**Background**

A wholesaler supplies craft kits to a large chain of toy and school shops, and renegotiates its prices every year. It wants a wooden radio-controlled car that children of ten and over build themselves. The car drives forward and backward and has no steering. The wholesaler already sells a two-button 40 MHz handset, which will be packed with the kit.

**Goals**

- Run at 0.8 m/s or more on a smooth floor, and climb a 5 per cent slope.
- Obey the handset at 3 m indoors, and stop when the button is released.
- Pass over ridges 2 mm high.
- Look like a racing car, with parts that a child can paint.
- Go together without glue, and come apart again. An adult may help with the wiring.

**Constraints**

- Volume: 20,000 kits a year.
- Price: 4.50 euros ex works, without cells and handset.
- Supply: 3 V from two AA cells (IEC R6, at most 14.5 mm across and 50.5 mm long), changed without tools. Running power is about 0.4 W.
- Finished car, with wiring and antenna: within 160 mm long, 110 mm wide and 150 mm high, to fit the display box.
- Mass: at most 130 g with cells.
- A hand pressing the cells in with 50 N must do no damage.
- No building step may need a push above 80 N.
- No bare wire end may stand at eye height.
- A short circuit anywhere, or reversed cells, must not overheat the wiring.
- Use: dry rooms, on hard floors.

The maker is a kit firm with its own woodworking, cutting, printing and packing. Its regular suppliers do plastics moulding, turned and pressed metal, wire goods, textiles, electronics assembly and catalogue parts.

**Design reasoning**

**1. What the car has to push and carry**

I plan for 70 g without cells. Two cells add 46 g, so the car weighs 116 g, or 1.14 N. A 5 per cent slope takes 0.057 N. Steel axles turning in wood add about 0.3 × 1.14 N × 1/15 = 0.023 N. The wheels must therefore push with about 0.08 N.

The heaviest load is the hand on the cells, at 50 N. The holder's middle lies 13.7 mm ahead of the rear axle and 2.8 mm right of centre. The rear axle takes 50 × 41.8/55.5 = 38 N, and its right wheel about 20 N.

**2. Getting 0.8 m/s from a cheap motor**

A 130-size brushed motor suits 3 V and is a catalogue part. It gives 0.59 mN m at 2,900 rpm.

- Straight on a 30 mm wheel, it pushes with 0.59/15 = 0.04 N and can't climb the slope.
- A single-start worm and a 20-tooth wheel bring it down to 145 rpm, or 0.23 m/s, which is too slow.
- One spur stage of 10 to 48 teeth gives 604 rpm, or 0.95 m/s. With 90 per cent passed on, the axle gets 2.5 mN m and the wheels push with 0.17 N.

The spur stage wins. At module 0.5 the gear is 25.1 mm across and clears the floor by 2.45 mm. A 60-tooth gear would be about 31 mm across, larger than the wheel.

Grip is tighter than torque. The front axle carries the 23 g motor, its own 7 g or so, and a quarter of the cells and holder: about 0.42 N. Climbing needs a friction coefficient of about 0.2 under hard plastic wheels. Starting against a 2 mm ridge needs √(15² − 13²)/13 = 0.58, and hard plastic gives about 0.3, so the car must take a ridge at a run. To push the undriven rear wheels over from rest, the front ones need 0.72 × 0.58/0.42 = 1.0. At 0.8 m/s its speed is worth a rise of 0.8²/(2 × 9.81) = 0.033 m, far more than 2 mm.

**3. Fitting motor, cells and radio on one deck**

The motor lies across the car, directly above the front axle, so one gear pair joins them and the motor's weight helps the driven wheels. The cells lie lengthwise behind it in a 61.5 by 33 mm holder, with the 25 by 21 mm receiver at their left. Crosswise, the holder would leave 8.5 mm of the 70 mm deck beside it, and the receiver would have to move behind it, among the leads.

The layout is tight. The holder is 0.7 mm from the motor's clips and 0.7 mm from the board.

**4. A wooden body that a child can undo**

All wooden pieces are 2 mm basswood plywood. Solid wood this thin splits along its grain at narrow tabs; crossed plies resist that. Laser cutting needs no dies, and the price aim favours it.

Glue is ruled out. Each upright plate has one or more tabs, each split 1.6 mm wide. A 2.3 mm screw cuts into the split and spreads the tab in its slot. The tab ends 0.25 mm below the face, so the screw's head clamps the plate.

Rail and spoiler post are one side plate, and the same piece serves left and right. The deck's tail is 55.6 mm wide, so the posts pass it with 0.2 mm each side.

Under the 50 N hand, the deck spans 58 mm between the plates. The moment is about 520 N mm on a 61.5 by 2 mm section, or 13 MPa. Basswood bears about 60 MPa along its grain but only a few across it, so the deck's face grain must run across the car. That isn't in the model yet.

**5. Holding the gear mesh with wood**

The motor's flat rests on the deck, which puts its shaft 14.7 mm above the axle. Tip-to-root clearance is then 0.25 mm. Axle play and deck thickness move the centres between 14.45 and 14.95 mm. The tips just reach the roots at the lower end. At the upper end one pair of teeth lets go just as the next takes over, a contact ratio of about 1.0, so the drive may run roughly there. Deep teeth make this range possible.

Two plywood clips hold the motor by its end bosses. The rear boss has a flat, which stops the motor from turning.

**6. Axles without bearings**

The axles are 2 mm hard-drawn C45 wire, 88 mm long, running in 2.2 mm holes in the side plates. Bushes would add four parts for a car this light, so the price aim rules them out. With 20 N at a wheel and a 13.7 mm lever at full end float, the stress is 274/0.785 = 349 MPa. With the push on the right cell, above the rear axle, that wheel takes 31 N and the stress is 541 MPa. Hard-drawn C45 may yield not far above that, so the wire's order must state its yield strength.

Gear, rings and wheels push on. Each bore has a 2.05 mm guide, then a short 1.95 mm land: 1.4 mm long in gears and wheels, 0.4 mm in rings. I estimate 31 N for a gear or wheel and 8 N for a ring. A wheel drives its ring home in the same push, so that step takes about 39 N. The tightest bores allowed, 1.91 mm, are 0.09 mm tight instead of 0.05 mm, which raises the 31 N to 55 N and the 39 N to 70 N. Lands of 3.2 and 1.2 mm would take 126 N and 171 N there, far above the 80 N allowed. The rings can do with so little grip because the wheels hold them in place. The loosest bores, 1.975 mm on a 1.974 mm axle, don't grip at all, so their upper limit must come down. Push and grip are to be tested. The 6.5 mm rings fill the space between wheel and plate and leave 1 mm of end float each way.

**7. Radio, wiring and switch**

- The holder is bought with a knife switch in the link between the cells, so opening it cuts everything.
- The receiver has one H-bridge, rated 4 A against a 0.53 A stall. Its small parts are underneath, so a spacer and a foam pad lift it 2 mm.
- A 0.75 A resettable fuse is soldered on the holder's plus tag and sleeved together with the tag. At the receiver it would leave the supply leads uncovered, and a short in them could burn a child. It trips at 1.5 A, and the leads bear 2 A. Its heat when tripped, so near the PP, is to be tested.
- The antenna is a 110 mm whip of 0.8 mm spring wire, far shorter than a quarter wave at 40 MHz. Its top is bent into a loop to guard the eyes.
- Leads are 26 AWG. The motor leads pass outside the sweep of the switch blade, and the supply slack is tied at the tail.

**8. Making**

- Deck, side plates, spoiler, clips and board spacer: laser-cut plywood, with the spacer taken from offcuts.
- Wheels, rings and axle gear: moulded in PP. Pinion: moulded in PA6, since its teeth meet 4.8 times as often as the gear's. Four like wheels and four like rings share their tools.
- Axles: cut from wire, necked and pointed on a header, knurled under gear and wheels, then plated.
- Antenna: bent from one wire.
- Receiver: FR4 board, assembled by the electronics supplier.
- Bought: motor, holder with its fuse, tuning coil, screws, solder tag, foam pad, sleeves and tie.

**9. Assembly and service**

1. Slip the clips on the motor and press on the pinion.
2. Set the motor in the deck and screw the clips from below. The front axle will later cover these screws.
3. Press the gear on the loose front axle. The side plates' tabs could not take that push.
4. Slip the side plates over the axle, push them up into the deck and screw them from above.
5. Fit the receiver, the antenna and then the holder.
6. Push in the rear axle, slip on the rings and press on the wheels.
7. An adult solders the leads at the motor's and antenna's tags, then shrinks the sleeves and splices. Tie the slack.
8. Screw on the spoiler and fit the cells.

Cells lift out upward, about 10 mm clear of the spoiler. To change the motor, the spoiler and the side plates must come off first.

**10. Check against the brief**

| Target | Verdict |
|---|---|
| 0.8 m/s | Met: 0.95 m/s at the motor's loaded speed |
| 5 per cent slope | Torque suffices, 0.17 N against 0.08 N; grip to be tested |
| 3 m radio range | To be tested |
| Stops on release | Open: the motor is cut when the signal ends, but against axle friction alone the car would coast 0.116 × 0.95²/(2 × 0.023) = 2.3 m; the motor's own drag shortens this, but for a prompt stop the H-bridge must be made to brake the motor |
| 2 mm ridges | Clearance met, 2.45 mm under the gear; at a run the speed suffices by the sum, to be tested; from rest the sum predicts a miss on hard plastic, so the front wheels need grippier tyres or the buyer must allow a run-up |
| Racing look, paintable | Met: spoiler, rounded nose and bare wood |
| No glue, comes apart | Met for the body, which is screwed; the foam pad is self-adhesive, so the buyer must allow it or a second screw and spacer replace it |
| 3 V, 0.4 W, cells changed without tools | Met: 0.12 A × 3 V = 0.36 W |
| 160 × 110 × 150 mm | Met: about 141 × 95 × 136 mm |
| 130 g | Met by estimate: 116 g |
| 50 N on the cells | Open: the deck needs its face grain crosswise, and the axles a stated yield strength; pushes at the holder's ends, the holder itself and the wheels to be tested |
| Pushes below 80 N | Met by estimate for gear and wheels: in the tightest bores 55 N for the gear, and 70 N for a wheel that drives its ring; the pinion may need some 100 N, as dry PA6 is about twice as stiff as PP, so its land must be shortened; push and grip to be tested |
| No bare wire end at eye height | Met: looped antenna |
| Short circuit, reversed cells | Met for the wiring by its ratings: the fuse covers all supply and motor leads and trips at 1.5 A, below their 2 A; its own heat beside the PP to be tested |
| 4.50 euros | Not costed: quotes and laser time for 20,000 kits a year are needed before release; served by untooled plywood, bare axle holes, repeated pieces and the bought motor and holder |

Weak spots:

- The gears are open to fluff.
- Screws into the deck hold in only 2 mm of wood, about two and a half turns of thread.
- The mesh depends on plywood thickness: it must be run with the thinnest and thickest decks, and the plywood sorted if it binds or runs roughly.
- From rest against a 2 mm ridge the front wheels slip; until their tyres grip better, the car must back off and take a run.

design.py (build123d, millimetres) builds the pieces and their assembly, and ends with product, the parts list, where each made piece names the folder of its shop programs. Its other words: bodies: what moves as one, the first standing still; joins: how the copies of a body hold; joints: a tree, each at 0 in the pose drawn; holds_by: the pair that keeps a setting, or hand, or load; flexible: thin and springy; stops: copies that meet at the end of a range; couples: gears, screws, belts and cables; rolls: how it runs on the floor; cables: drawn only; order: each copy with the way it comes from, and how far; show: about six seconds of the product at work; along: threaded on before the wire is fixed; bends: pressed aside as the other moves; in_place: wound, tied or threaded where it sits; carries: the load of its use; yearly: how many are made in a year; spec: the ratings, loads, sizes and flows of such a product; drives: what moves each axis; tools: tool points with their payload; tolerances: datums, sizes and fits that matter, by piece. Part 1 of 2:

FILE: design.py
"""Plywood radio-controlled kit car: one motor, front drive, two AA cells.

x points forward, y to the driver's left; the origin is on the floor under the rear axle.
The kit is sold without cells, and its handset is a controller of its own.
"""
from math import acos, asin, cos, degrees, hypot, radians, sin, tan

from build123d import *


# ---- Chassis: 2 mm basswood plywood, joined by split tabs that a screw spreads
PLY = 2
SLOT_PLAY = 0.2
TAB_SHORT = 0.25  # a tab ends this far below the face, so that the screw's head clamps the plate
SPLIT_W, SPLIT_R = 1.6, 0.6  # the split is the screw's pilot
PILOT_D = 1.6
CLEAR_D = 2.5
WHEELBASE = 55.5
AXLE_Z = 15
DECK_Z = 20  # 2.4 of wood stays between each axle hole and the split above it
DECK_TOP = DECK_Z + PLY
DECK_HALF = 35
WAIST_HALF = 33
WAIST_X = (18.5, 23.5, 42, 46)
NOSE_X, NOSE_ROOT_X = 83, 67.5
WING_X, WING_CHAMFER = -14.2, 3
TAIL_X, TAIL_HALF, TAIL_CHAMFER = -28, 27.8, 3
LIGHT = [(75.7, 2.6), (79.3, 2.6), (80.2, 4.5), (73.8, 18.4), (72.5, 18.4), (72.5, 9.3)]
GEAR_SLOT = (25, 6)
PLATE_Y = 29
PLATE_TAB = 10
PLATE_SILL, PLATE_ARCH = 7, 9
ARCH_X = (13.5, 17, 38.5, 42)
PLATE_HEEL = [(-30, 19.5), (-30, 13), (-23, PLATE_SILL)]
PLATE_NOSE = [(62, PLATE_SILL), (66, 12), (66, DECK_Z)]
POST_FOOT = [(-14.5, DECK_Z), (-14.5, DECK_TOP), (-17, 26), (-23.5, 28), (-25.5, 39.5)]
POST_BACK = (-36, 27)
POST_TOP, POST_TAB = 13, 6.5
AXLE_HOLE = 2.2
SPOILER_X, SPOILER_Z = -35, 42.5
SPOILER_HALF = 47.5
SPOILER_CHORD, SPOILER_NECK = 20, 16
SPOILER_FRONT_Y, SPOILER_BACK_Y = (17.5, 23), (23, 27.5)
TIP_ROOT_Y, TIP_X, TIP_R, TIP_CHAMFER = 34.5, 22, 1.2, 4
STAR_LONG, STAR_SHORT, STAR_WAIST = 12.5, 5, (1.6, 2.6)
CLIP_W, CLIP_CHAMFER = 20.5, 4
CLIP_TAB = 14
CAP_CLIP_H, SHAFT_CLIP_H = 16.2, 18
CLIP_PLAY = 0.1

# ---- Screws: cross-head, self-tapping, with flat ends
SCREW_D, SCREW_PITCH, SHORT_SCREW, LONG_SCREW = 2.3, 0.8, 3, 6
HEAD_D, HEAD_H, HEAD_RIM, HEAD_TOP_D = 4.4, 1.9, 1.1, 2.9
POINT_D, POINT_L = 1.5, 0.4
CROSS = (2.6, 0.6, 1.2)
TIP_ROOM = 0.5  # between a screw's end and the bottom of its split

# ---- Gears: module 0.5, 10 : 48, with deep teeth. The motor lies on the deck, 14.7 above the axle, where the contact ratio is 1.4.
# The axle's play and the deck's thickness move the centres between 14.45 and 14.95: the teeth run free at the one, and still overlap at the other.
MODULE, PRESSURE_ANGLE, TOOTH_DEPTH, ROOT_R = 0.5, 20, 1.25, 0.15
PINION_TEETH, PINION_TIP_D, PINION_TOOTH = 10, 6.3, 0.87  # shifted by 0.3 module; a tooth's thickness holds on the pitch circle
GEAR_TEETH, GEAR_TIP_D, GEAR_TOOTH = 48, 25.1, 0.66
RATIO = GEAR_TEETH / PINION_TEETH
PINION_L, PINION_SEAT, PINION_VENT_D = 7, 5, 1  # the shaft's end stops on the floor of its seat
GEAR_FACE, GEAR_WEB, GEAR_RIM_D, GEAR_HUB_D = 2, 1.2, 20, 4.6
GEAR_Y = 22

# ---- Axles and what is pushed on them by hand
AXLE_D, AXLE_L, AXLE_CHAMFER = 2, 88, 0.3
AXLE_BAND = [-0.026, 0]
END_FLOAT = 1  # each way
PRESS_BORE, GUIDE_BORE, LEAD_IN = 1.95, 2.05, 0.3
PRESS_BAND = [-0.04, 0.025]  # the core pins are held to this, so that no bore is loose on its shaft
PRESS_LAND, RING_LAND = 1.4, 0.4  # in the tightest bores a gear or wheel goes on with about 55 N, a ring with 15 N
GEAR_HUB_END = PLATE_Y - PLY / 2 - END_FLOAT  # the gear is pressed on the loose axle, until its hub covers the knurl
GEAR_HUB_L = GEAR_HUB_END - GEAR_Y + GEAR_FACE / 2
KNURL_INSET = 0.5  # straight knurls lie under the gear and the wheels
KNURL_BLANK_D = 1.9  # the ends are necked first, so that their knurls stand no higher than the wire and pass gear and rings unharmed
RING_D, RING_FLANGE_D, RING_FLANGE_T = 4.2, 6, 1.2
RING_Y = PLATE_Y + PLY / 2 + END_FLOAT
DRAFT, BLEND = 1, 0.3

# ---- Wheel: z = 0 is its inner edge
WHEEL_Y = 37.5
WHEEL_D, TYRE_W, WHEEL_W = 30, 8.4, 9
TREAD_BLOCKS, BLOCK_SHARE, TREAD_ROW = 72, 0.5, 1.25
TREAD = [(0, 0.23), (0.27, 0.5), (0.54, 0.85)]  # each row from the middle out: block and groove below the crown, stepped to leave the mould
TYRE_BORE_D, SHOULDER = 25.8, 0.4
RIM_D, RIM_BORE_D = 24.4, 22.4
WEB_Z, WEB_T = 6, 1.2
SPOKES = 5
SPOKE_OUTSIDE = [(1.4, 3.3), (3.2, 6.2), (4.9, 10.6)]
SPOKE_INSIDE = [(0.8, 4.6), (2.1, 6.7), (2.8, 9.9)]
LOBE = [(2.3, 10.7), (0.9, 11)]
PIP_R = 10.2
WINDOW_R, GAP_WINDOW_R = 7, 8.8
HUB_D, HUB_TOP, HUB_RING_D = 4.6, 7.8, 2.4
RIB_T, RIB_H = 0.8, 2.5  # behind the web, between the spokes
HUB_DEPTH = AXLE_L / 2 - WHEEL_Y
RING_L = WHEEL_Y - RING_Y  # the wheel bottoms on the axle's end, and so pushes its ring into place

# ---- Motor, size 130: z = 0 is the can's front, the tags point to +y
MOTOR_Y = 12
MOTOR_D, MOTOR_FLATS, MOTOR_L, CAP_L = 20.4, 15.4, 25.1, 5
MOTOR_Z = DECK_TOP + MOTOR_FLATS / 2
CAN_T, CAN_R = 0.6, 0.9
CAN_L = MOTOR_L - CAP_L
BOSS_D, BOSS_H = 6.15, 1.6
CAP_BOSS_D, CAP_BOSS_H, CAP_BOSS_FLAT = 10, 2.3, 4
CAP_WALL, CAP_SPIGOT, CAP_R = 1.3, 1.5, 1
CAP_GROOVE, CAP_GROOVE_Y, CAP_DIMPLE = (6, 0.4, 0.3), 3, (3, 0.5)
RETAINER = (8.4, 3.4)
CRIMP_W, CRIMP_L, TAG_STEP = 3, 2, 0.6
VENT_D, VENT_Z = 1.6, -4
SHAFT_D, SHAFT_OUT, SHAFT_PLAY = 2, 11.8, 0.04  # the pinion also covers the gear on the 9.4 shaft of other 130 motors
MAGNET_BORE, MAGNET_L, MAGNET_GAP = 13.8, 13, 7
CORE_D, CORE_L, CORE_Z, CORE_HUB_D = 13, 10, -9.3, 4
POLES, POLE_W, SHOE_T, SHOE_GAP = 3, 1.8, 1, 2
COIL_R, COIL_T = (2.3, 4.7), 1.9
COMMUTATOR_D, COMMUTATOR_L, COMMUTATOR_Z, COMMUTATOR_RING = 3.4, 5, -23.5, (6, 0.8)
BRUSH_W, BRUSH_T, BRUSH_Z, BRUSH_X, BRUSH_TAG = 1.6, 0.2, -21.7, 4.7, 1
CAP_CLIP_Y = MOTOR_Y - MOTOR_L - CLIP_PLAY - PLY / 2
SHAFT_CLIP_Y = MOTOR_Y + CLIP_PLAY + PLY / 2

# ---- Bought holder for two AA cells (IEC R6, 14.5 x 50.5 at most), with knife switch and leads: the origin is the middle of its underside
HOLDER_AT = (13.7, -2.8)
HOLDER_L, HOLDER_W, HOLDER_H = 61.5, 33, 15
WALL, END_WALL, END_R, HOLDER_DRAFT = 1.2, 1.9, 2.5, 0.5
SIDE_H, NOTCH_H = 7, 6.4
CELL_Y, CELL_Z = 7.3, 8.5
GRIP_X, GRIP_L, GRIP_R = 13.8, 13.4, 2
GRIP_TIP = (12.2, 13.8)  # 13.3 from the other cell, so that a cell snaps in past it
RAIL_Y, RAIL_H = 11.5, 1.3
DIVIDER_L, DIVIDER_H = 4.5, 7.8
FLOOR_HOLES, FLOOR_PITCH, FLOOR_HOLE_D = 5, 8.2, 2.8
CELL_MARK, CELL_MARK_PIP, MARK_LINE, MARK_DEEP = (14, 4), (1.4, 1.8), 0.4, 0.2
PAD_W, PAD_TOP, PAD_H = 7, 2.5, 0.6  # the jaw's seat
REAR_RECESS_D, FRONT_RECESS_D = 8, 5
END_X = HOLDER_L / 2 - END_WALL
RIVET_D, RIVET_BORE, RIVET_HOLE, RIVET_GRIP = 2.5, 1.7, 2.6, 1.8
RIVET_HEAD, RIVET_RIM, RIVET_ROLL = (4.8, 0.55), 0.1, (4.4, 0.4)  # a cell's pip rides up the low dome
RIVET_PETALS, RIVET_SLIT = 6, 0.4
TAG_T, TAG_D, TAG_HOLE, TAG_W, TAG_BEND, TAG_TAIL, TAG_EYE = 0.3, 4.8, 2.7, 2.2, 2.8, 3, 1
TAG_TURN = {"minus": 30, "plus": 130}
FUSE = (0.8, 3.2, 4.5)  # a chip that laps the end of the plus tag's tail
FUSE_BORE, FUSE_WALL, FUSE_COVER = 1.8, 0.3, 1  # its sleeve also covers the tail and the lead's end
SPRING_WIRE = 0.6
SPRING_RADII = [1.6, 1.6, 3.8, 3.8, 3.8, 3.7, 3.5, 3.4, 3.2, 3.1, 2.9, 2.9, 2.9]  # at each half turn, from the eye out
SPRING_PITCHES = [0, 0, 0, 1.6, 3.2, 3.2, 3.2, 3.2, 2.4, 1.4, 0.8, 0.8]  # free 10.5 long; a cell presses it to between 6 and 7.6, with 3 to 5 N
BLADE_T, BLADE_W, BLADE_L, BLADE_EYE_D = 0.4, 6, 27.5, 8  # it turns stiffly under its rivet's head
BLADE_EDGE_R = 0.15  # the arm is the switch's handle, so its edges are rounded
BLADE_BEVEL, BEVEL_ARC = (0.6, 0.3), 240  # round the eye only, where it leads a cell's pip onto the blade
BEAD_X, BEAD_L, BEAD_W, BEAD_DEEP = 15, 16, 1, 0.1  # the jaw clicks into this groove
BLADE_OPEN = 11.5  # above level, where it lies on the side wall
BLADE_SHUT = degrees(asin((PAD_TOP + BLADE_W / 2) / (2 * CELL_Y)))  # where it lies on the jaw's pad
BLADE_SWING = 180 - BLADE_OPEN - BLADE_SHUT
JAW_T, JAW_W, JAW_R, JAW_PLAY = 0.2, 5, 0.8, 0.1
JAW_LEGS, JAW_BENDS = (PAD_TOP, 2.75, 1.5), (-8, 50)  # its tongue stands 0.2 into the blade's way and presses with 8 N; its mouth is 1.4 wide

# ---- Receiver: the origin is the middle of the board's underside
BOARD_AT = (20.8, 25)
BOARD_L, BOARD_W, BOARD_T = 25, 21, 1.2
BOARD_Z = DECK_TOP + PLY
BOARD_TOP = BOARD_Z + BOARD_T
BOARD_SCREW = (9.4, -7.4)
SPACER_D = 5.5
FOAM, FOAM_AT = (3, 3), (-7.5, -0.8)
LEAD_PADS = {"red": (-10.5, 7.8), "green": (-10.5, 3.6), "black": (-7.7, 5), "yellow": (-10.5, -0.8), "white": (4.4, -8.2)}
LEAD_HOLE = 0.7
COIL_AT = (8.2, -1)
COIL_BASE, COIL_BASE_H, COIL_TUBE_D, COIL_BORE_D, COIL_H = 7.4, 4.2, 5.2, 3.4, 9.4
COIL_NOTCH, COIL_NOTCH_PITCH, COIL_SLUG_DOWN = (0.7, 0.8), 2.6, 1.5
COIL_GROOVES, COIL_GROOVE_PITCH, COIL_GROOVE_R = 5, 0.8, 0.25
COIL_PIN_D, COIL_PIN_L, COIL_PIN_PITCH, COIL_PIN_HOLE = 0.6, 2.2, 4.5, 0.8

# ---- Antenna: the origin is under its eye
ANTENNA_AT, ANTENNA_TURN = (-15.5, 17.1), 16
ANTENNA_D, ANTENNA_R, ANTENNA_LOOP = 0.8, 1.65, 290
ANTENNA_LEG = 33
HOOK_L, HOOK_R, HOOK_SHIFT = 7, 1.2, 0.35  # the eye's free end hooks into a hole in the deck and keeps the whip from swinging
ANTENNA_H = 110  # its top, with a loop that guards the eyes

# ---- Leads, sleeves and tie
LEAD_D = 1.3
SLEEVE_D, SLEEVE_BORE = 2.4, 1.7
SPLICE_L, SPLICE_D, SPLICE_TIP_D, SPLICE_WALL, SPLICE_MOUTH = 11, 3.4, 2, 0.3, 3
TIE_AT, TIE_TURN = (-42, -4.5, 24), 218
TIE_BUNDLE, TIE_W, TIE_T, TIE_HEAD, TIE_TAIL = 5.8, 2.5, 1, (4.5, 4.4, 3.4), 5
LOOP_AT, LOOP_R = (-51.3, -14.8), 4.1
# Both motor leads pass round the tip of the switch blade and lie over the motor, clear of the blade's sweep.
GREEN_ARCH = [(9.6, 29.7, 33), (13.4, 32, 40), (20.2, 34.6, 42.5), (28.8, 35.2, 42), (36, 33.4, 40), (42.2, 27.8, 38)]
GREEN_SLEEVE = [(45.5, 16.5, 39.3), (47, 6.8, 39.8), (48.4, -2.8, 39.8), (50, -8.1, 39.2)]
YELLOW_ARCH = [(11.2, 23, 29.5), (14, 21, 31.8), (19.2, 20.7, 32), (28.5, 19.8, 31.6), (36, 20.4, 31.5), (41.7, 19, 33), (44, 14.6, 37),
               (46, 10, 41), (53.8, 5.3, 44)]
YELLOW_SLEEVE = [(61.9, 1, 45), (65.5, -3.9, 43.8), (66.1, -8, 42), (64.3, -10.2, 40.3), (61.7, -10.1, 39.4)]

BOTTOM = (Align.CENTER, Align.CENTER, Align.MIN)
TOP = (Align.CENTER, Align.CENTER, Align.MAX)


def both_sides(half):
    """A half outline at +y, continued by its mirror image."""
    return half + [(x, -y) for x, y in reversed(half) if y]


def polar(radius, angle):
    return radius * cos(radians(angle)), radius * sin(radians(angle))


def tab_slot(length):
    """The slot for a split tab, eased in the middle for the screw's shank."""
    with BuildSketch(mode=Mode.PRIVATE) as slot:
        Rectangle(length + SLOT_PLAY, PLY + SLOT_PLAY)
        Circle(CLEAR_D / 2)
    return slot.sketch


def split_tab(length, screw):
    """A tab that stands on y = 0, and the split that is taken out of it for a screw of this length."""
    high = PLY - TAB_SHORT
    with BuildSketch(mode=Mode.PRIVATE) as tab:
        Rectangle(length, high, align=(Align.CENTER, Align.MIN))
    with BuildSketch(mode=Mode.PRIVATE) as gap:
        with Locations((0, PLY)):
            Rectangle(SPLIT_W, screw + TIP_ROOM, align=(Align.CENTER, Align.MAX))
        fillet(gap.vertices().group_by(Axis.Y)[0], SPLIT_R)
    return tab.sketch, gap.sketch


def on_board(point):
    return BOARD_AT[0] + point[0], BOARD_AT[1] + point[1]


HOLDER_SCREWS = [(HOLDER_AT[0] + side * FLOOR_PITCH * (FLOOR_HOLES - 1) / 2, HOLDER_AT[1]) for side in (-1, 1)]
PLATE_SCREWS = [(x, side * PLATE_Y) for side in (-1, 1) for x in (0, WHEELBASE)]
CLIP_SCREWS = [(WHEELBASE, CAP_CLIP_Y), (WHEELBASE, SHAFT_CLIP_Y)]
HOOK_HOLE = Vector(ANTENNA_AT) + Vector(HOOK_SHIFT - HOOK_L, -ANTENNA_R).rotate(Axis.Z, ANTENNA_TURN)


def make_deck():
    left = [(NOSE_ROOT_X, DECK_HALF), (WAIST_X[3], DECK_HALF), (WAIST_X[2], WAIST_HALF), (WAIST_X[1], WAIST_HALF),
            (WAIST_X[0], DECK_HALF), (WING_X + WING_CHAMFER, DECK_HALF), (WING_X, DECK_HALF - WING_CHAMFER),
            (WING_X, TAIL_HALF), (TAIL_X + TAIL_CHAMFER, TAIL_HALF), (TAIL_X, TAIL_HALF - TAIL_CHAMFER)]
    with BuildPart() as deck:
        with BuildSketch():
            with BuildLine():
                Polyline(both_sides(left))
                ThreePointArc((NOSE_ROOT_X, -DECK_HALF), (NOSE_X, 0), (NOSE_ROOT_X, DECK_HALF))
            make_face()
            Polygon(LIGHT, align=None, mode=Mode.SUBTRACT)
            Polygon([(x, -y) for x, y in reversed(LIGHT)], align=None, mode=Mode.SUBTRACT)
            with Locations(PLATE_SCREWS):
                add(tab_slot(PLATE_TAB), mode=Mode.SUBTRACT)
            with Locations(CLIP_SCREWS):
                add(tab_slot(CLIP_TAB), mode=Mode.SUBTRACT)
            with Locations((WHEELBASE, GEAR_Y)):
                Rectangle(*GEAR_SLOT, mode=Mode.SUBTRACT)
            with Locations(*HOLDER_SCREWS, on_board(BOARD_SCREW), ANTENNA_AT, HOOK_HOLE):
                Circle(PILOT_D / 2, mode=Mode.SUBTRACT)
        extrude(amount=PLY)
    return deck.part


def make_side_plate():
    """Rail and spoiler post in one; the sketch's y is the height above the floor."""
    sill = [(ARCH_X[0], PLATE_SILL), (ARCH_X[1], PLATE_ARCH), (ARCH_X[2], PLATE_ARCH), (ARCH_X[3], PLATE_SILL)]
    post = [(SPOILER_X + POST_TOP / 2, SPOILER_Z), (SPOILER_X - POST_TOP / 2, SPOILER_Z), POST_BACK]
    with BuildPart() as plate:
        with BuildSketch():
            Polygon(PLATE_HEEL + sill + PLATE_NOSE + POST_FOOT + post, align=None)
            tab, split = split_tab(PLATE_TAB, SHORT_SCREW)
            with Locations((0, DECK_Z), (WHEELBASE, DECK_Z)):
                add(tab)
                add(split, mode=Mode.SUBTRACT)
            tab, split = split_tab(POST_TAB, LONG_SCREW)
            with Locations((SPOILER_X, SPOILER_Z)):
                add(tab)
                add(split, mode=Mode.SUBTRACT)
            with Locations((0, AXLE_Z), (WHEELBASE, AXLE_Z)):
                Circle(AXLE_HOLE / 2, mode=Mode.SUBTRACT)
        extrude(amount=PLY)
    return plate.part


def make_spoiler():
    chord, neck = SPOILER_CHORD / 2, SPOILER_NECK / 2
    left = [(chord, SPOILER_FRONT_Y[0]), (neck, SPOILER_FRONT_Y[1]), (neck, TIP_ROOT_Y), (TIP_X, SPOILER_HALF),
            (TIP_CHAMFER - neck, SPOILER_HALF), (-neck, SPOILER_HALF - TIP_CHAMFER), (-neck, SPOILER_BACK_Y[1]),
            (-chord, SPOILER_BACK_Y[0])]
    star = [(STAR_SHORT, 0), STAR_WAIST, (0, STAR_LONG), (-STAR_WAIST[0], STAR_WAIST[1]), (-STAR_SHORT, 0)]
    with BuildPart() as spoiler:
        with BuildSketch() as outline:
            Polygon(both_sides(left), align=None)
            fillet([v for v in outline.vertices() if abs(v.Y) > TIP_ROOT_Y + 1 and v.X < 0], TIP_CHAMFER)
            fillet(outline.vertices().group_by(Axis.X)[-1], TIP_R)
            Polygon(both_sides(star), align=None, mode=Mode.SUBTRACT)
            with Locations((0, -PLATE_Y), (0, PLATE_Y)):
                add(tab_slot(POST_TAB), mode=Mode.SUBTRACT)
        extrude(amount=PLY)
    return spoiler.part


def clip_outline(height):
    """A motor clip that stands on y = 0, with its split tab below."""
    tab, split = split_tab(CLIP_TAB, SHORT_SCREW)
    with BuildSketch(mode=Mode.PRIVATE) as clip:
        Rectangle(CLIP_W, height, align=(Align.CENTER, Align.MIN))
        chamfer(clip.vertices().group_by(Axis.Y)[-1], CLIP_CHAMFER)
        add(tab, rotation=180)
        add(split, rotation=180, mode=Mode.SUBTRACT)
    return clip.sketch


def cap_boss_outline(play):
    with BuildSketch(mode=Mode.PRIVATE) as boss:
        Circle(CAP_BOSS_D / 2 + play)
        with Locations((0, -CAP_BOSS_FLAT - play)):
            Rectangle(CAP_BOSS_D, CAP_BOSS_D, align=(Align.CENTER, Align.MAX), mode=Mode.SUBTRACT)
    return boss.sketch


def make_cap_clip():
    """Its flatted hole takes the boss of the 130 motor's end cap and bears the motor's torque."""
    with BuildPart() as clip:
        with BuildSketch():
            add(clip_outline(CAP_CLIP_H))
            with Locations((0, MOTOR_Z - DECK_TOP)):
                add(cap_boss_outline(CLIP_PLAY / 2), mode=Mode.SUBTRACT)
        extrude(amount=PLY)
    return clip.part


def make_shaft_clip():
    """Its hole centres the 130 motor's front boss."""
    with BuildPart() as clip:
        with BuildSketch():
            add(clip_outline(SHAFT_CLIP_H))
            with Locations((0, MOTOR_Z - DECK_TOP)):
                Circle((BOSS_D + CLIP_PLAY) / 2, mode=Mode.SUBTRACT)
        extrude(amount=PLY)
    return clip.part


def make_spacer():
    with BuildPart() as spacer:
        with BuildSketch():
            Circle(SPACER_D / 2)
            Circle(CLEAR_D / 2, mode=Mode.SUBTRACT)
        extrude(amount=PLY)
    return spacer.part


def gear_outline(teeth, tip_d, thickness):
    """Involute teeth; the first points along +x."""
    pitch = MODULE * teeth / 2
    base, tip, root = pitch * cos(radians(PRESSURE_ANGLE)), tip_d / 2, tip_d / 2 - TOOTH_DEPTH
    foot = max(base, root)

    def half_angle(radius):
        roll, working = acos(base / radius), radians(PRESSURE_ANGLE)
        return degrees(thickness / (2 * pitch) + tan(working) - working - tan(roll) + roll)

    with BuildSketch(mode=Mode.PRIVATE) as tooth:
        with BuildLine():
            for side in (-1, 1):
                ThreePointArc([polar(r, side * half_angle(r)) for r in (foot, (foot + tip) / 2, tip)])
                Line([polar(r, side * half_angle(foot)) for r in (root - MODULE, foot)])
            Line(polar(tip, -half_angle(tip)), polar(tip, half_angle(tip)))
            Line(polar(root - MODULE, -half_angle(foot)), polar(root - MODULE, half_angle(foot)))
        make_face()
    with BuildSketch(mode=Mode.PRIVATE) as outline:
        Circle(root)
        with PolarLocations(0, teeth):
            add(tooth.sketch)
        fillet([v for v in outline.vertices() if hypot(v.X, v.Y) < root + 0.01], ROOT_R)
    return outline.sketch


def push_on_bore(length, land):
    """The bore for a 2 mm shaft: a lead-in, a loose guide, and at the far end a land that is 0.05 tight."""
    guide, tight = GUIDE_BORE / 2, PRESS_BORE / 2
    with BuildPart(mode=Mode.PRIVATE) as bore:
        with BuildSketch(Plane.XZ):
            Polygon((0, 0), (guide + LEAD_IN, 0), (guide, LEAD_IN), (guide, length - land - LEAD_IN), (tight, length - land), (tight, length),
                    (0, length), align=None)
        revolve(axis=Axis.Z)
    return bore.part


def make_pinion():
    with BuildPart() as pinion:
        extrude(gear_outline(PINION_TEETH, PINION_TIP_D, PINION_TOOTH), PINION_L, dir=(0, 0, 1))
        add(push_on_bore(PINION_SEAT, PRESS_LAND), mode=Mode.SUBTRACT)
        Cylinder(PINION_VENT_D / 2, PINION_L, align=BOTTOM, mode=Mode.SUBTRACT)
    return pinion.part


def make_axle_gear():
    dish = (GEAR_FACE - GEAR_WEB) / 2
    with BuildPart() as gear:
        extrude(gear_outline(GEAR_TEETH, GEAR_TIP_D, GEAR_TOOTH), GEAR_FACE, dir=(0, 0, 1))
        with BuildSketch(Plane.XY, Plane.XY.offset(GEAR_FACE - dish)):
            Circle(GEAR_RIM_D / 2)
            Circle(GEAR_HUB_D / 2, mode=Mode.SUBTRACT)
        extrude(amount=dish, mode=Mode.SUBTRACT)
        with BuildSketch(Plane.XY.offset(GEAR_FACE)):
            Circle(GEAR_HUB_D / 2)
        extrude(amount=GEAR_HUB_L - GEAR_FACE, taper=DRAFT)
        fillet([e for z in (dish, GEAR_FACE - dish) for e in gear.edges().filter_by(GeomType.CIRCLE).filter_by_position(Axis.Z, z - 0.01, z + 0.01)], BLEND)
        add(push_on_bore(GEAR_HUB_L, PRESS_LAND), mode=Mode.SUBTRACT)
    return gear.part


def make_axle():
    with BuildPart() as axle:
        Cylinder(AXLE_D / 2, AXLE_L)
        chamfer(axle.edges().filter_by(GeomType.CIRCLE), AXLE_CHAMFER)
    return axle.part


def make_ring():
    with BuildPart() as ring:
        Cylinder(RING_FLANGE_D / 2, RING_FLANGE_T, align=BOTTOM)
        with BuildSketch(Plane.XY.offset(RING_FLANGE_T)):
            Circle(RING_D / 2)
        extrude(amount=RING_L - RING_FLANGE_T, taper=DRAFT)
        add(push_on_bore(RING_L, RING_LAND), mode=Mode.SUBTRACT)
    return ring.part


def tread_row(row, side, inside):
    """One row of tread blocks, parted by V grooves and staggered against the next; row 0 begins at the tyre's middle."""
    block, groove = TREAD[row]
    step, crown, stagger = 360 / TREAD_BLOCKS, WHEEL_D / 2, (row + (side < 0)) % 2 / 2
    tooth = [(crown - block, -BLOCK_SHARE / 2), (crown - block, BLOCK_SHARE / 2), (crown - groove, 0.5)]
    with BuildPart(mode=Mode.PRIVATE) as blocks:
        with BuildSketch(Plane((0, 0, TYRE_W / 2 + side * row * TREAD_ROW), x_dir=(1, 0, 0), z_dir=(0, 0, side))):
            Polygon([polar(r, (k + stagger + part) * step) for k in range(TREAD_BLOCKS) for r, part in tooth], align=None)
        extrude(amount=TREAD_ROW, taper=DRAFT, clean=False)
        Cylinder(inside, 2 * WHEEL_W, mode=Mode.SUBTRACT)
    return blocks.part


def spoke_outlines():
    """A U-shaped spoke that points to +y, and the heart-shaped opening in it."""
    with BuildSketch(mode=Mode.PRIVATE) as spoke:
        with BuildLine() as half:
            Line((0, SPOKE_OUTSIDE[0][1]), SPOKE_OUTSIDE[0])
            ThreePointArc(SPOKE_OUTSIDE)
            RadiusArc(SPOKE_OUTSIDE[-1], (0, hypot(*SPOKE_OUTSIDE[-1])), -hypot(*SPOKE_OUTSIDE[-1]))
            mirror(half.line, Plane.YZ)
        make_face()
    with BuildSketch(mode=Mode.PRIVATE) as heart:
        with BuildLine() as half:
            Line((0, SPOKE_INSIDE[0][1]), SPOKE_INSIDE[0])
            ThreePointArc(SPOKE_INSIDE)
            ThreePointArc(SPOKE_INSIDE[-1], *LOBE)
            Line(LOBE[-1], (0, PIP_R))
            mirror(half.line, Plane.YZ)
        make_face()
    return spoke.sketch, heart.sketch


def make_wheel():
    carcass, bore = WHEEL_D / 2 - TREAD[-1][1] - 0.05, TYRE_BORE_D / 2
    rim, rim_bore, slope = RIM_D / 2, RIM_BORE_D / 2, tan(radians(DRAFT))
    spoke, heart = spoke_outlines()
    with BuildPart() as wheel:
        with BuildSketch(Plane.XZ) as tyre:  # tyre and rim
            Polygon((bore, 0), (carcass - SHOULDER, 0), (carcass, SHOULDER), (carcass, TYRE_W - SHOULDER),
                    (carcass - 2 * SHOULDER, TYRE_W), (rim, TYRE_W), (rim, WHEEL_W), (rim_bore, WHEEL_W), (rim_bore, WEB_Z),
                    (rim_bore + WEB_T / 2, WEB_Z), (rim_bore + WEB_T / 2, WEB_Z + WEB_T / 2),
                    (bore - (WEB_Z + WEB_T / 2) * slope, WEB_Z + WEB_T / 2), align=None)
            fillet(tyre.vertices().filter_by_position(Axis.Y, WEB_Z + BLEND, WEB_Z + WEB_T), BLEND)
        revolve(axis=Axis.Z)
        with BuildSketch(Plane.XY.offset(WEB_Z)):  # web, with a window in each spoke and between them
            Circle(GAP_WINDOW_R)
            with PolarLocations(0, SPOKES):
                add(heart, mode=Mode.SUBTRACT)
            Circle(WINDOW_R)
        extrude(amount=WEB_T)
        with BuildSketch(Plane.XY.offset(WEB_Z)):
            with PolarLocations(0, SPOKES):
                add(spoke)
                add(heart, mode=Mode.SUBTRACT)
        extrude(amount=WHEEL_W - WEB_Z)
        with BuildSketch(Plane.XZ) as hub:
            flange = [(HUB_D / 2, WEB_Z), (HUB_D / 2 + 2 * BLEND, WEB_Z), (HUB_D / 2 + 2 * BLEND, WEB_Z + WEB_T), (HUB_D / 2, WEB_Z + WEB_T)]
            Polygon((0, 0), (HUB_D / 2 - WEB_Z * slope, 0), *flange, (HUB_D / 2, HUB_TOP), (HUB_RING_D / 2, HUB_TOP),
                    (HUB_RING_D / 2, HUB_TOP - LEAD_IN), (0, HUB_TOP - LEAD_IN), align=None)
            fillet([hub.vertices().sort_by_distance(corner)[0] for corner in (flange[0], flange[-1])], BLEND)
        revolve(axis=Axis.Z)
        with BuildSketch(Plane.YZ, mode=Mode.PRIVATE) as rib:
            Polygon((-HUB_D / 3, WEB_Z), (-GAP_WINDOW_R + RIB_T, WEB_Z), (-HUB_D / 3, WEB_Z - RIB_H), align=None)
        with PolarLocations(0, SPOKES):
            add(extrude(rib.sketch, RIB_T / 2, both=True, mode=Mode.PRIVATE))
        add(push_on_bore(HUB_DEPTH, PRESS_LAND), mode=Mode.SUBTRACT)
        add([tread_row(row, side, carcass - SHOULDER) for row in range(len(TREAD)) for side in (-1, 1)], clean=False)
    return wheel.part


def motor_outline(inset=0.0):
    with BuildSketch(mode=Mode.PRIVATE) as outline:
        Circle(MOTOR_D / 2 - inset)
        Rectangle(MOTOR_D, MOTOR_FLATS - 2 * inset, mode=Mode.INTERSECT)
    return outline.sketch


def crimp_grooves(length):
    """The can's wall, carried on over the end cap on both round sides."""
    with BuildPart(mode=Mode.PRIVATE) as grooves:
        with BuildSketch(Plane.XY.offset(-CAN_L)):
            Circle(MOTOR_D / 2)
            Circle(MOTOR_D / 2 - CAN_T, mode=Mode.SUBTRACT)
            Rectangle(2 * MOTOR_D, CRIMP_W, mode=Mode.INTERSECT)
        extrude(amount=-length)
    return grooves.part


def make_motor_can():
    with BuildPart() as can:
        extrude(motor_outline(), -CAN_L)
        fillet(can.faces().sort_by(Axis.Z)[-1].edges(), CAN_R)
        Cylinder(BOSS_D / 2, BOSS_H, align=BOTTOM)
        with BuildSketch(Plane.XY.offset(-CAN_T)):
            add(motor_outline(CAN_T))
        extrude(amount=-CAN_L, mode=Mode.SUBTRACT)
        with Locations((0, 0, BOSS_H - CAN_T)):
            Cylinder(BOSS_D / 2 - CAN_T, BOSS_H, align=TOP, mode=Mode.SUBTRACT)
        Cylinder(SHAFT_D / 2 + CAN_T, 2 * BOSS_H, mode=Mode.SUBTRACT)
        with Locations((0, MOTOR_FLATS / 2, -CAN_L)):
            Box(RETAINER[0], 2 * CAN_T, RETAINER[1], align=BOTTOM, mode=Mode.SUBTRACT)
        add(crimp_grooves(CRIMP_L))
        with BuildSketch(Plane.YZ), Locations((0, VENT_Z)):
            Circle(VENT_D / 2)
        extrude(amount=MOTOR_D, both=True, mode=Mode.SUBTRACT)
    return can.part


def make_motor_retainer():
    """The nylon tongue in the can's notch, which holds the brushes in the cap."""
    with BuildPart() as retainer:
        with Locations((0, (MOTOR_FLATS - CAN_T) / 2, -CAN_L)):
            Box(RETAINER[0], CAN_T, RETAINER[1], align=BOTTOM)
    return retainer.part


def make_motor_cap():
    with BuildPart() as cap:
        with BuildSketch(Plane.XY.offset(-CAN_L)):
            add(motor_outline())
        extrude(amount=-CAP_L)
        fillet(cap.faces().sort_by(Axis.Z)[0].edges(), CAP_R)
        with BuildSketch(Plane.XY.offset(-CAN_L)):
            add(motor_outline(CAN_T))
        extrude(amount=CAP_SPIGOT)
        with BuildSketch(Plane.XY.offset(CAP_WALL - MOTOR_L)):
            add(motor_outline(CAP_WALL))
        extrude(amount=CAP_L + CAP_SPIGOT, mode=Mode.SUBTRACT)
        with BuildSketch(Plane.XY.offset(-MOTOR_L)):
            add(cap_boss_outline(0))
        extrude(amount=-CAP_BOSS_H)
        with Locations((0, 0, -MOTOR_L - CAP_BOSS_H)):
            Cylinder((SHAFT_D + SHAFT_PLAY) / 2, CAP_L, align=BOTTOM, mode=Mode.SUBTRACT)
            Cylinder(CAP_DIMPLE[0] / 2, CAP_DIMPLE[1], align=BOTTOM, mode=Mode.SUBTRACT)
            with Locations((0, CAP_GROOVE_Y, 0)):
                Box(*CAP_GROOVE, align=BOTTOM, mode=Mode.SUBTRACT)
        with Locations([(side * BRUSH_X, MOTOR_FLATS / 2, BRUSH_Z) for side in (-1, 1)]):
            Box(BRUSH_T, 4 * CAP_WALL, BRUSH_W, mode=Mode.SUBTRACT)
        add(crimp_grooves(CAP_L), mode=Mode.SUBTRACT)
        with Locations([(side * (RETAINER[0] + MOTOR_D) / 2, MOTOR_FLATS / 2, -CAN_L) for side in (-1, 1)]):  # steps under the tags
            Box(MOTOR_D, 2 * TAG_STEP, CAP_L, align=TOP, mode=Mode.SUBTRACT)
    return cap.part


def make_motor_bush():
    with BuildPart() as bush:
        with BuildSketch(Plane.XY.offset(BOSS_H - CAN_T)):
            Circle(BOSS_D / 2 - CAN_T)
            Circle((SHAFT_D + SHAFT_PLAY) / 2, mode=Mode.SUBTRACT)
        extrude(amount=-BOSS_H - CAN_T)
    return bush.part


def make_motor_magnet():
    with BuildPart() as magnet:
        with BuildSketch(Plane.XY.offset(CORE_Z)):
            add(motor_outline(CAN_T))
            Circle(MAGNET_BORE / 2, mode=Mode.SUBTRACT)
            with Locations((MAGNET_GAP / 2, 0)):
                Rectangle(MOTOR_D, MOTOR_D, align=(Align.MAX, Align.CENTER), mode=Mode.SUBTRACT)
        extrude(amount=MAGNET_L / 2, both=True)
    return magnet.part


def make_motor_brush():
    """A leaf from the solder tag down to the commutator's side; its middle plane is z = 0."""
    knee, touch = MOTOR_FLATS / 2 - 2 * CAP_WALL, (COMMUTATOR_D + BRUSH_T) / 2
    middle = [(BRUSH_X, MOTOR_FLATS / 2 + BRUSH_TAG), (BRUSH_X, knee), (touch, BRUSH_W), (touch, -BRUSH_W)]
    with BuildPart() as brush:
        with BuildSketch():
            Polygon([(x - BRUSH_T / 2, y) for x, y in middle] + [(x + BRUSH_T / 2, y) for x, y in reversed(middle)], align=None)
        extrude(amount=BRUSH_W / 2, both=True)
    return brush.part


def make_motor_rotor():
    """Shaft and laminated three-pole core."""
    with BuildPart() as rotor:
        with Locations((0, 0, SHAFT_OUT)):
            Cylinder(SHAFT_D / 2, SHAFT_OUT + MOTOR_L + CAP_BOSS_H, align=TOP)
        chamfer(rotor.edges().filter_by(GeomType.CIRCLE), LEAD_IN)
        with BuildSketch(Plane.XY.offset(CORE_Z)):
            Circle(CORE_D / 2)
            Circle(CORE_D / 2 - SHOE_T, mode=Mode.SUBTRACT)
            with PolarLocations(CORE_D / 2, POLES, 180 / POLES):
                Rectangle(4 * SHOE_T, SHOE_GAP, mode=Mode.SUBTRACT)
            with PolarLocations(0, POLES):
                Rectangle((CORE_D - SHOE_T) / 2, POLE_W, align=(Align.MIN, Align.CENTER))
            Circle(CORE_HUB_D / 2)
        extrude(amount=CORE_L / 2, both=True)
    return rotor.part


def make_motor_winding():
    with BuildPart() as winding:
        with BuildSketch(Plane.YZ.offset(COIL_R[0])):
            with Locations((0, CORE_Z)):
                RectangleRounded(POLE_W + 2 * COIL_T, CORE_L + 2 * COIL_T, COIL_T)
                Rectangle(POLE_W, CORE_L, mode=Mode.SUBTRACT)
        extrude(amount=COIL_R[1] - COIL_R[0])
    return winding.part


def make_motor_commutator():
    with BuildPart() as commutator:
        with Locations((0, 0, COMMUTATOR_Z)):
            Cylinder(COMMUTATOR_D / 2, COMMUTATOR_L, align=BOTTOM)
            with PolarLocations(COMMUTATOR_D / 2, POLES, 90):
                Box(4 * BRUSH_T, BRUSH_T, COMMUTATOR_L, align=BOTTOM, mode=Mode.SUBTRACT)
        with Locations((0, 0, COMMUTATOR_Z + COMMUTATOR_L)):
            Cylinder(COMMUTATOR_RING[0] / 2, COMMUTATOR_RING[1], align=BOTTOM)
        Cylinder(SHAFT_D / 2, MOTOR_L, align=TOP, mode=Mode.SUBTRACT)
    return commutator.part


# The four contacts: which end, which cell, the pad under it, what lies between pad and rivet head, the tag outside
CONTACTS = {"pivot": (1, -1, 0, BLADE_T, 0), "jaw": (1, 1, PAD_H, JAW_T + SPRING_WIRE, 0),
            "minus": (-1, -1, 0, SPRING_WIRE, TAG_T), "plus": (-1, 1, 0, 0, TAG_T)}


def contact_plane(name):
    """The inner face of the end wall at a contact, looking at the cell; y is up."""
    end, side = CONTACTS[name][:2]
    return Plane((end * END_X, side * CELL_Y, CELL_Z), x_dir=(0, -end, 0), z_dir=(-end, 0, 0))


def contact_hole(name):
    """The rivet's hole, and the recess outside that gives all four rivets the same grip."""
    end, _, pad, stack, tag = CONTACTS[name]
    floor = RIVET_GRIP - pad - stack - tag
    with BuildPart(mode=Mode.PRIVATE) as hole:
        with BuildSketch(contact_plane(name).offset(pad + LEAD_IN)):
            Circle(RIVET_HOLE / 2)
        extrude(amount=-END_WALL - pad - LEAD_IN)
        with BuildSketch(contact_plane(name).offset(-floor)):
            Circle((FRONT_RECESS_D if end > 0 else REAR_RECESS_D) / 2)
        extrude(amount=-END_WALL)
    return hole.part


def grip():
    """A piece of the side wall at +y that curls over the cell."""
    outer, inner = HOLDER_W / 2, HOLDER_W / 2 - WALL
    reach, rise = inner - GRIP_TIP[0], GRIP_TIP[1] - NOTCH_H
    radius = (reach ** 2 + rise ** 2) / (2 * reach)
    crest = (GRIP_TIP[0] + WALL * (radius - reach) / radius, GRIP_TIP[1] + WALL * rise / radius)
    with BuildPart(mode=Mode.PRIVATE) as part:
        with BuildSketch(Plane.YZ):
            with BuildLine():
                Polyline((inner, NOTCH_H), (inner, NOTCH_H - WALL), (outer, NOTCH_H - WALL), (outer, NOTCH_H))
                RadiusArc((outer, NOTCH_H), crest, -radius - WALL)
                Line(crest, GRIP_TIP)
                RadiusArc(GRIP_TIP, (inner, NOTCH_H), radius)
            make_face()
        extrude(amount=GRIP_L, both=True)
        with BuildSketch(Plane.XZ) as face:
            Rectangle(GRIP_L, HOLDER_H, align=(Align.CENTER, Align.MIN))
            fillet(face.vertices().group_by(Axis.Y)[-1], GRIP_R)
        extrude(amount=HOLDER_W, both=True, mode=Mode.INTERSECT)
    return part.part


def cell_mark():
    """The outline of a cell whose plus end points to -x."""
    with BuildSketch(mode=Mode.PRIVATE) as mark:
        Rectangle(*CELL_MARK)
        offset(amount=-MARK_LINE, mode=Mode.SUBTRACT)
        with Locations((-CELL_MARK[0] / 2, 0)):
            Rectangle(*CELL_MARK_PIP, align=(Align.MAX, Align.CENTER))
    return mark.sketch


def make_holder():
    """Wall sizes hold at the height of the cells' axis."""
    lean = tan(radians(HOLDER_DRAFT))
    foot, drop = 2 * CELL_Z * lean, 2 * (CELL_Z - WALL) * lean
    with BuildPart() as holder:
        with BuildSketch():
            Rectangle(HOLDER_L + foot, HOLDER_W + foot)
        extrude(amount=HOLDER_H, taper=HOLDER_DRAFT)
        fillet(holder.edges().group_by(Axis.Z)[-1].filter_by(Axis.X), END_R)
        with BuildSketch(Plane.XZ):  # low side walls between the end walls, lower still in the middle
            ends = [(END_X + (z - CELL_Z) * lean, z) for z in (HOLDER_H, SIDE_H)]
            right = ends + [(GRIP_X, SIDE_H), (GRIP_X, NOTCH_H)]
            Polygon([(-x, z) for x, z in right] + right[::-1], align=None)
        extrude(amount=HOLDER_W, both=True, mode=Mode.SUBTRACT)
        with BuildSketch(Plane.XY.offset(WALL)):
            Rectangle(2 * END_X - drop, HOLDER_W - 2 * WALL - drop)
        extrude(amount=HOLDER_H, taper=-HOLDER_DRAFT, mode=Mode.SUBTRACT)
        fillet([e for e in holder.edges() if abs(e.center().Y) < HOLDER_W / 2 - WALL / 2 and abs(e.center().X) < END_X + WALL / 2
                and WALL / 2 < e.center().Z < NOTCH_H - WALL], BLEND)
        with Locations([(0, side * (RAIL_Y + WALL / 2), WALL) for side in (-1, 1)]):  # rails that cradle the cells
            Box(2 * END_X, WALL, RAIL_H, align=BOTTOM)
        with Locations([Location((x, 0, 0), (0, 0, turn)) for x in (-GRIP_X, GRIP_X) for turn in (0, 180)]):
            add(grip())
        with BuildSketch(Plane.XY.offset(WALL)):  # dividers beside the springs
            with Locations([(end * (END_X - DIVIDER_L / 2 + WALL / 2), end * WALL / 2) for end in (-1, 1)]):
                Rectangle(DIVIDER_L + WALL, WALL)
        extrude(amount=DIVIDER_H - WALL, taper=HOLDER_DRAFT)
        with BuildSketch(contact_plane("jaw").offset(PAD_H + JAW_T)):  # the pad that stops the blade, on its rib
            Rectangle(JAW_W, CELL_Z - WALL / 2, align=(Align.CENTER, Align.MAX))
            with Locations(Rot(0, 0, -BLADE_SHUT) * Pos(0, PAD_TOP)):
                Rectangle(PAD_W, PAD_W, align=(Align.CENTER, Align.MAX))
        extrude(amount=-PAD_H - JAW_T - WALL / 2)
        with BuildSketch(contact_plane("jaw").offset(PAD_H)):  # a pocket keeps the jaw from turning
            Rectangle(JAW_W + JAW_PLAY, JAW_W + JAW_PLAY, rotation=-BLADE_SHUT)
        extrude(amount=JAW_T, mode=Mode.SUBTRACT)
        for name in CONTACTS:
            add(contact_hole(name), mode=Mode.SUBTRACT)
        with GridLocations(FLOOR_PITCH, 1, FLOOR_HOLES, 1):
            Cylinder(FLOOR_HOLE_D / 2, WALL, align=BOTTOM, mode=Mode.SUBTRACT)
        with BuildSketch(Plane.XY.offset(WALL)), PolarLocations(CELL_Y, 2, 90):
            add(cell_mark(), rotation=-90)
        extrude(amount=-MARK_DEEP, mode=Mode.SUBTRACT)
    return holder.part


def make_rivet():
    """As set, with its tail split into petals: the head bears on z = 0."""
    tube, bore = RIVET_D / 2, RIVET_BORE / 2
    with BuildPart() as rivet:
        with BuildSketch(Plane.XZ):
            with BuildLine():
                Polyline((0, RIVET_HEAD[1]), (0, 0), (RIVET_HEAD[0] / 2, 0), (RIVET_HEAD[0] / 2, RIVET_RIM))
                TangentArc((0, RIVET_HEAD[1]), (RIVET_HEAD[0] / 2, RIVET_RIM), tangent=(1, 0))
            make_face()
        revolve(axis=Axis.Z)
        Cylinder(tube, RIVET_GRIP, align=TOP)
        with Locations((0, 0, -RIVET_GRIP)):
            Cylinder(RIVET_ROLL[0] / 2, RIVET_ROLL[1], align=TOP)
        fillet(rivet.edges().group_by(Axis.Z)[0], RIVET_ROLL[1] * 3 / 4)
        with Locations((0, 0, -RIVET_GRIP)), PolarLocations(RIVET_ROLL[0] / 2, RIVET_PETALS):
            Box(RIVET_ROLL[0] - RIVET_HOLE, RIVET_SLIT, RIVET_ROLL[1], align=TOP, mode=Mode.SUBTRACT)
        Cylinder(bore, 4 * RIVET_GRIP, mode=Mode.SUBTRACT)
    return rivet.part


def make_solder_tag():
    with BuildPart() as tag:
        Cylinder(TAG_D / 2, TAG_T, align=BOTTOM)
        Box(TAG_BEND + TAG_T, TAG_W, TAG_T, align=(Align.MIN, Align.CENTER, Align.MIN))
        Cylinder(TAG_HOLE / 2, TAG_T, align=BOTTOM, mode=Mode.SUBTRACT)
        with BuildSketch(Plane.YZ.offset(TAG_BEND)):
            Rectangle(TAG_W, TAG_TAIL - TAG_W / 2, align=(Align.CENTER, Align.MIN))
            with Locations((0, TAG_TAIL - TAG_W / 2)):
                Circle(TAG_W / 2)
                Circle(TAG_EYE / 2, mode=Mode.SUBTRACT)
        extrude(amount=TAG_T)
    return tag.part


def make_holder_tag():
    return make_solder_tag()


def make_fuse():
    """It lies on the tag's tail at x = 0; the red lead is soldered to its far end."""
    with BuildPart() as fuse:
        Box(*FUSE, align=(Align.MIN, Align.CENTER, Align.MIN))
    return fuse.part


def make_fuse_sleeve():
    """Heat-shrink tube, placed like the fuse."""
    with BuildPart() as sleeve:
        with BuildSketch(Plane.XY.offset(-FUSE_COVER)), Locations((FUSE[0] / 2, 0)):
            RectangleRounded(FUSE_BORE + 2 * FUSE_WALL, FUSE[1] + 2 * FUSE_WALL, FUSE_WALL)
            Rectangle(FUSE_BORE, FUSE[1], mode=Mode.SUBTRACT)
        extrude(amount=FUSE[2] + 2 * FUSE_COVER)
    return sleeve.part


def make_contact_spring():
    points, height = [], SPRING_WIRE / 2
    for half, (start, end, pitch) in enumerate(zip(SPRING_RADII, SPRING_RADII[1:], SPRING_PITCHES)):
        centre = (start - end) / 2 * (-1) ** half
        for k in range(bool(half), 7):
            x, y = polar((start + end) / 2, 180 * half + 30 * k)
            points.append((centre + x, y, height + pitch * k / 12))
        height += pitch / 2
    with BuildPart() as spring:
        with BuildLine():
            path = Spline(points)
        with BuildSketch(Plane(path @ 0, z_dir=path % 0)):
            Circle(SPRING_WIRE / 2)
        sweep(is_frenet=True)
    return spring.part


def make_switch_blade():
    with BuildPart() as blade:
        with BuildSketch() as outline:
            SlotCenterPoint((BLADE_L / 2, 0), (0, 0), BLADE_W)
            Circle(BLADE_EYE_D / 2)
            fillet(outline.vertices().filter_by_position(Axis.X, 0, BLADE_EYE_D / 2, inclusive=(False, False)), BLADE_W / 2)
        extrude(amount=BLADE_T)
        fillet(blade.edges().filter_by(Plane.XY), BLADE_EDGE_R)
        with BuildSketch(Plane.XZ.rotated((0, 0, 180 - BEVEL_ARC / 2))), Locations((BLADE_EYE_D / 2, BLADE_T)):
            wide, deep = BLADE_BEVEL
            Polygon((-wide, 0), (wide, -2 * deep), (wide, 0), align=None)
        revolve(axis=Axis.Z, revolution_arc=BEVEL_ARC, mode=Mode.SUBTRACT)
        Cylinder(RIVET_HOLE / 2, BLADE_T, align=BOTTOM, mode=Mode.SUBTRACT)
        with BuildSketch(Plane.XY.offset(BLADE_T)), Locations((BEAD_X, 0)):
            SlotOverall(BEAD_L, BEAD_W)
        extrude(amount=-BEAD_DEEP, mode=Mode.SUBTRACT)
    return blade.part


def make_switch_jaw():
    """A leaf along +x that leans toward the wall and flares out again as the blade's lead-in."""
    with BuildPart() as jaw:
        with BuildSketch():
            Rectangle(2 * JAW_LEGS[0], JAW_W)
            Circle(RIVET_HOLE / 2, mode=Mode.SUBTRACT)
        extrude(amount=JAW_T)
        with BuildLine(mode=Mode.PRIVATE) as tongue:
            at, heading = (JAW_LEGS[0], 0), 0
            for bend, leg in zip(JAW_BENDS, JAW_LEGS[1:]):
                arc = JernArc(at, polar(1, heading), JAW_R + JAW_T / 2, bend)
                heading += bend
                at = PolarLine(arc @ 1, leg, heading) @ 1
        with BuildSketch(Plane.YZ.offset(JAW_LEGS[0])):
            Rectangle(JAW_W, JAW_T, align=(Align.CENTER, Align.MIN))
        sweep(path=Pos(0, 0, JAW_T / 2) * Rot(90, 0, 0) * tongue.wire())
    return jaw.part


def make_receiver_board():
    with BuildPart() as board:
        with BuildSketch():
            Rectangle(BOARD_L, BOARD_W)
            with Locations(BOARD_SCREW):
                Circle(CLEAR_D / 2, mode=Mode.SUBTRACT)
            with Locations(list(LEAD_PADS.values())):
                Circle(LEAD_HOLE / 2, mode=Mode.SUBTRACT)
            with Locations(COIL_AT), GridLocations(1, COIL_PIN_PITCH, 1, 2):
                Circle(COIL_PIN_HOLE / 2, mode=Mode.SUBTRACT)
        extrude(amount=BOARD_T)
    return board.part


def make_tuning_coil():
    with BuildPart() as coil:
        with BuildSketch():
            RectangleRounded(COIL_BASE, COIL_BASE, COIL_NOTCH[1])
            with PolarLocations(COIL_BASE / 2, 4), GridLocations(1, COIL_NOTCH_PITCH, 1, 2):
                Rectangle(2 * COIL_NOTCH[1], COIL_NOTCH[0], mode=Mode.SUBTRACT)
        extrude(amount=COIL_BASE_H)
        Cylinder(COIL_TUBE_D / 2, COIL_H, align=BOTTOM)
        with Locations([(0, 0, COIL_BASE_H + (k + 1) * COIL_GROOVE_PITCH) for k in range(COIL_GROOVES)]):  # for the winding
            Torus(COIL_TUBE_D / 2, COIL_GROOVE_R, mode=Mode.SUBTRACT)
        with Locations((0, 0, COIL_H)):
            Cylinder(COIL_BORE_D / 2, COIL_SLUG_DOWN, align=TOP, mode=Mode.SUBTRACT)
            Box(COIL_BORE_D * 2 / 3, COIL_PIN_D, COIL_SLUG_DOWN + 1, align=TOP, mode=Mode.SUBTRACT)  # the slug's slot
        with GridLocations(1, COIL_PIN_PITCH, 1, 2):
            Cylinder(COIL_PIN_D / 2, COIL_PIN_L, align=TOP)
    return coil.part


def make_foam_pad():
    with BuildPart() as pad:
        Box(*FOAM, PLY, align=BOTTOM)
    return pad.part


def make_antenna():
    r, z = ANTENNA_R, ANTENNA_D / 2
    with BuildPart() as antenna:
        with BuildLine():
            FilletPolyline((-HOOK_L, -r, -PLY), (-HOOK_L, -r, z), (0, -r, z), radius=HOOK_R)
            eye = CenterArc((0, 0, z), r, -90, 180)
            leg = Line(eye @ 1, (r - ANTENNA_LEG, r, z))
            knee = TangentArc(leg @ 1, (-ANTENNA_LEG, r, z + r), tangent=(-1, 0, 0))
            whip = Line(knee @ 1, (-ANTENNA_LEG, r, z + r + ANTENNA_H))
            x, up = polar(r, ANTENNA_LOOP)
            TangentArc(whip @ 1, whip @ 1 + Vector(x - r, 0, up), tangent=(0, 0, 1))
        with BuildSketch(Plane((-HOOK_L, -r, -PLY))):
            Circle(ANTENNA_D / 2)
        sweep()
    return antenna.part

def make_screw(length):
    with BuildPart() as screw:
        with BuildSketch(Plane.XZ):
            with BuildLine():
                Polyline((HEAD_TOP_D / 2, HEAD_H), (0, HEAD_H), (0, -length), (POINT_D / 2, -length), (SCREW_D / 2, POINT_L - length),
                         (SCREW_D / 2, 0), (HEAD_D / 2, 0), (HEAD_D / 2, HEAD_RIM))
                TangentArc((HEAD_D / 2, HEAD_RIM), (HEAD_TOP_D / 2, HEAD_H), tangent=(0, 1))
            make_face()
        revolve(axis=Axis.Z)
        with Locations((0, 0, HEAD_H)), PolarLocations(0, 2, 0, 180):
            Box(*CROSS, align=TOP, mode=Mode.SUBTRACT)
    return screw.part


def make_short_screw():
    return make_screw(SHORT_SCREW)


def make_long_screw():
    return make_screw(LONG_SCREW)


def make_sleeve(points):
    """Heat-shrink tube as it lies on its lead."""
    with BuildPart() as sleeve:
        with BuildLine():
            path = Spline(points)
        with BuildSketch(Plane(path @ 0, z_dir=path % 0)):
            Circle(SLEEVE_D / 2)
            Circle(SLEEVE_BORE / 2, mode=Mode.SUBTRACT)
        sweep()
    return sleeve.part


def make_green_lead_sleeve():
    return make_sleeve(GREEN_SLEEVE)


def make_yellow_lead_sleeve():
    return make_sleeve(YELLOW_SLEEVE)


def make_splice():
    """Heat-shrink over two leads that are twisted together; they enter at z = SPLICE_L."""
    outside = [(SPLICE_TIP_D / 2, 0), (SPLICE_TIP_D / 2, TIE_W), (SPLICE_D / 2, SPLICE_L - SPLICE_MOUTH), (SPLICE_D / 2, SPLICE_L)]
    with BuildPart() as splice:
        with BuildSketch(Plane.XZ):
            Polygon(outside + [(r - SPLICE_WALL, z) for r, z in reversed(outside)], align=None)
        revolve(axis=Axis.Z)
    return splice.part


def make_cable_tie():
    """Closed round a bundle along x; head and tail point to +y."""
    r = TIE_BUNDLE / 2
    with BuildPart() as tie:
        with BuildSketch(Plane.YZ):
            Circle(r + TIE_T)
            with Locations((r, 0)):
                Rectangle(TIE_HEAD[2] + TIE_TAIL, TIE_T, align=(Align.MIN, Align.CENTER))
            Circle(r, mode=Mode.SUBTRACT)
        extrude(amount=TIE_W / 2, both=True)
        with BuildSketch(Plane.XZ.offset(-r - TIE_T / 2)):
            RectangleRounded(TIE_HEAD[1], TIE_HEAD[0], TIE_T)
        extrude(amount=-TIE_HEAD[2])
    return tie.part


# ---- Places
HOLDER = Pos(*HOLDER_AT, DECK_TOP)
MOTOR = Location(Plane((WHEELBASE, MOTOR_Y, MOTOR_Z), x_dir=(-1, 0, 0), z_dir=(0, 1, 0)))
TIE = Pos(*TIE_AT) * Rot(0, 0, TIE_TURN)
ANTENNA_TAG = Pos(*ANTENNA_AT, DECK_TOP + ANTENNA_D)
SPLICES = {"black": TIE * Pos(-1, -1.1, 1.2) * Rot(0, 0, -9) * Rot(0, 84, 0), "red": TIE * Pos(-1, -1.1, -1.2) * Rot(0, 0, -5) * Rot(0, 92, 0)}


def upright(x, y, z):
    """A plywood plate that stands lengthwise, with its middle plane at y."""
    return Pos(x, y + PLY / 2, z) * Rot(90, 0, 0)


def outward(x, side, y, z=AXLE_Z):
    """On an axle, with z pointing away from the car's middle and y up."""
    return Location(Plane((x, side * y, z), x_dir=(-side, 0, 0), z_dir=(0, side, 0)))


def contact(name, lift=0.0):
    """At a contact of the holder, so far off its pad."""
    return HOLDER * Location(contact_plane(name).offset(CONTACTS[name][2] + lift))


def holder_tag(name):
    """Under the rivet's rolled end, with its tail outward."""
    return contact(name, CONTACTS[name][3] - RIVET_GRIP + TAG_T) * Rot(180, 0, 0) * Rot(0, 0, TAG_TURN[name])


FUSE_PLACE = holder_tag("plus") * Pos(TAG_BEND + TAG_T, 0, TAG_TAIL - TAG_W / 2)


def point(place, x=0.0, y=0.0, z=0.0):
    return tuple((place * Pos(x, y, z)).position)


if __name__ == "__main__":
    side_plate, wheel, axle, ring = make_side_plate(), make_wheel(), make_axle(), make_ring()
    short_screw, long_screw, rivet, tag = make_short_screw(), make_long_screw(), make_rivet(), make_holder_tag()
    magnet, brush, winding = make_motor_magnet(), make_motor_brush(), make_motor_winding()
    spring, splice = make_contact_spring(), make_splice()
    corners = [(x, side) for x in (WHEELBASE, 0) for side in (-1, 1)]
    assembly = Compound(children=[
        Pos(0, 0, DECK_Z) * make_deck(),  # Deck-1
        *[upright(0, side * PLATE_Y, 0) * side_plate for side in (-1, 1)],  # Side plate
        Pos(SPOILER_X, 0, SPOILER_Z) * make_spoiler(),  # Spoiler-1
        upright(WHEELBASE, CAP_CLIP_Y, DECK_TOP) * make_cap_clip(),  # Cap clip-1
        upright(WHEELBASE, SHAFT_CLIP_Y, DECK_TOP) * make_shaft_clip(),  # Shaft clip-1
        MOTOR * make_motor_can(),  # Motor can-1
        MOTOR * make_motor_cap(),  # Motor end cap-1
        MOTOR * make_motor_retainer(),  # Motor brush retainer-1
        MOTOR * make_motor_bush(),  # Motor bush-1
        *[MOTOR * Rot(0, 0, turn) * magnet for turn in (0, 180)],  # Motor magnet
        *[MOTOR * Pos(0, 0, BRUSH_Z) * Rot(0, turn, 0) * brush for turn in (0, 180)],  # Motor brush terminal
        MOTOR * make_motor_rotor(),  # Motor rotor-1
        *[MOTOR * Rot(0, 0, 360 * k / POLES) * winding for k in range(POLES)],  # Motor winding
        MOTOR * make_motor_commutator(),  # Motor commutator-1
        MOTOR * Pos(0, 0, SHAFT_OUT - PINION_SEAT) * Rot(0, 0, -90) * make_pinion(),  # Pinion-1
        outward(WHEELBASE, 1, GEAR_Y - GEAR_FACE / 2) * Rot(0, 0, 90 + 180 / GEAR_TEETH) * make_axle_gear(),  # Axle gear-1
        *[outward(x, 1, 0) * axle for x in (WHEELBASE, 0)],  # Axle
        *[outward(x, side, RING_Y) * ring for x, side in corners],  # Retaining ring
        *[outward(x, side, WHEEL_Y) * wheel for x, side in corners],  # Wheel
        HOLDER * make_holder(),  # Battery holder-1
        contact("pivot") * Rot(0, 0, BLADE_OPEN) * make_switch_blade(),  # Switch blade-1
        contact("jaw") * Rot(0, 0, 90 - BLADE_SHUT) * make_switch_jaw(),  # Switch jaw-1
        contact("jaw", JAW_T) * spring,  # Contact spring-1
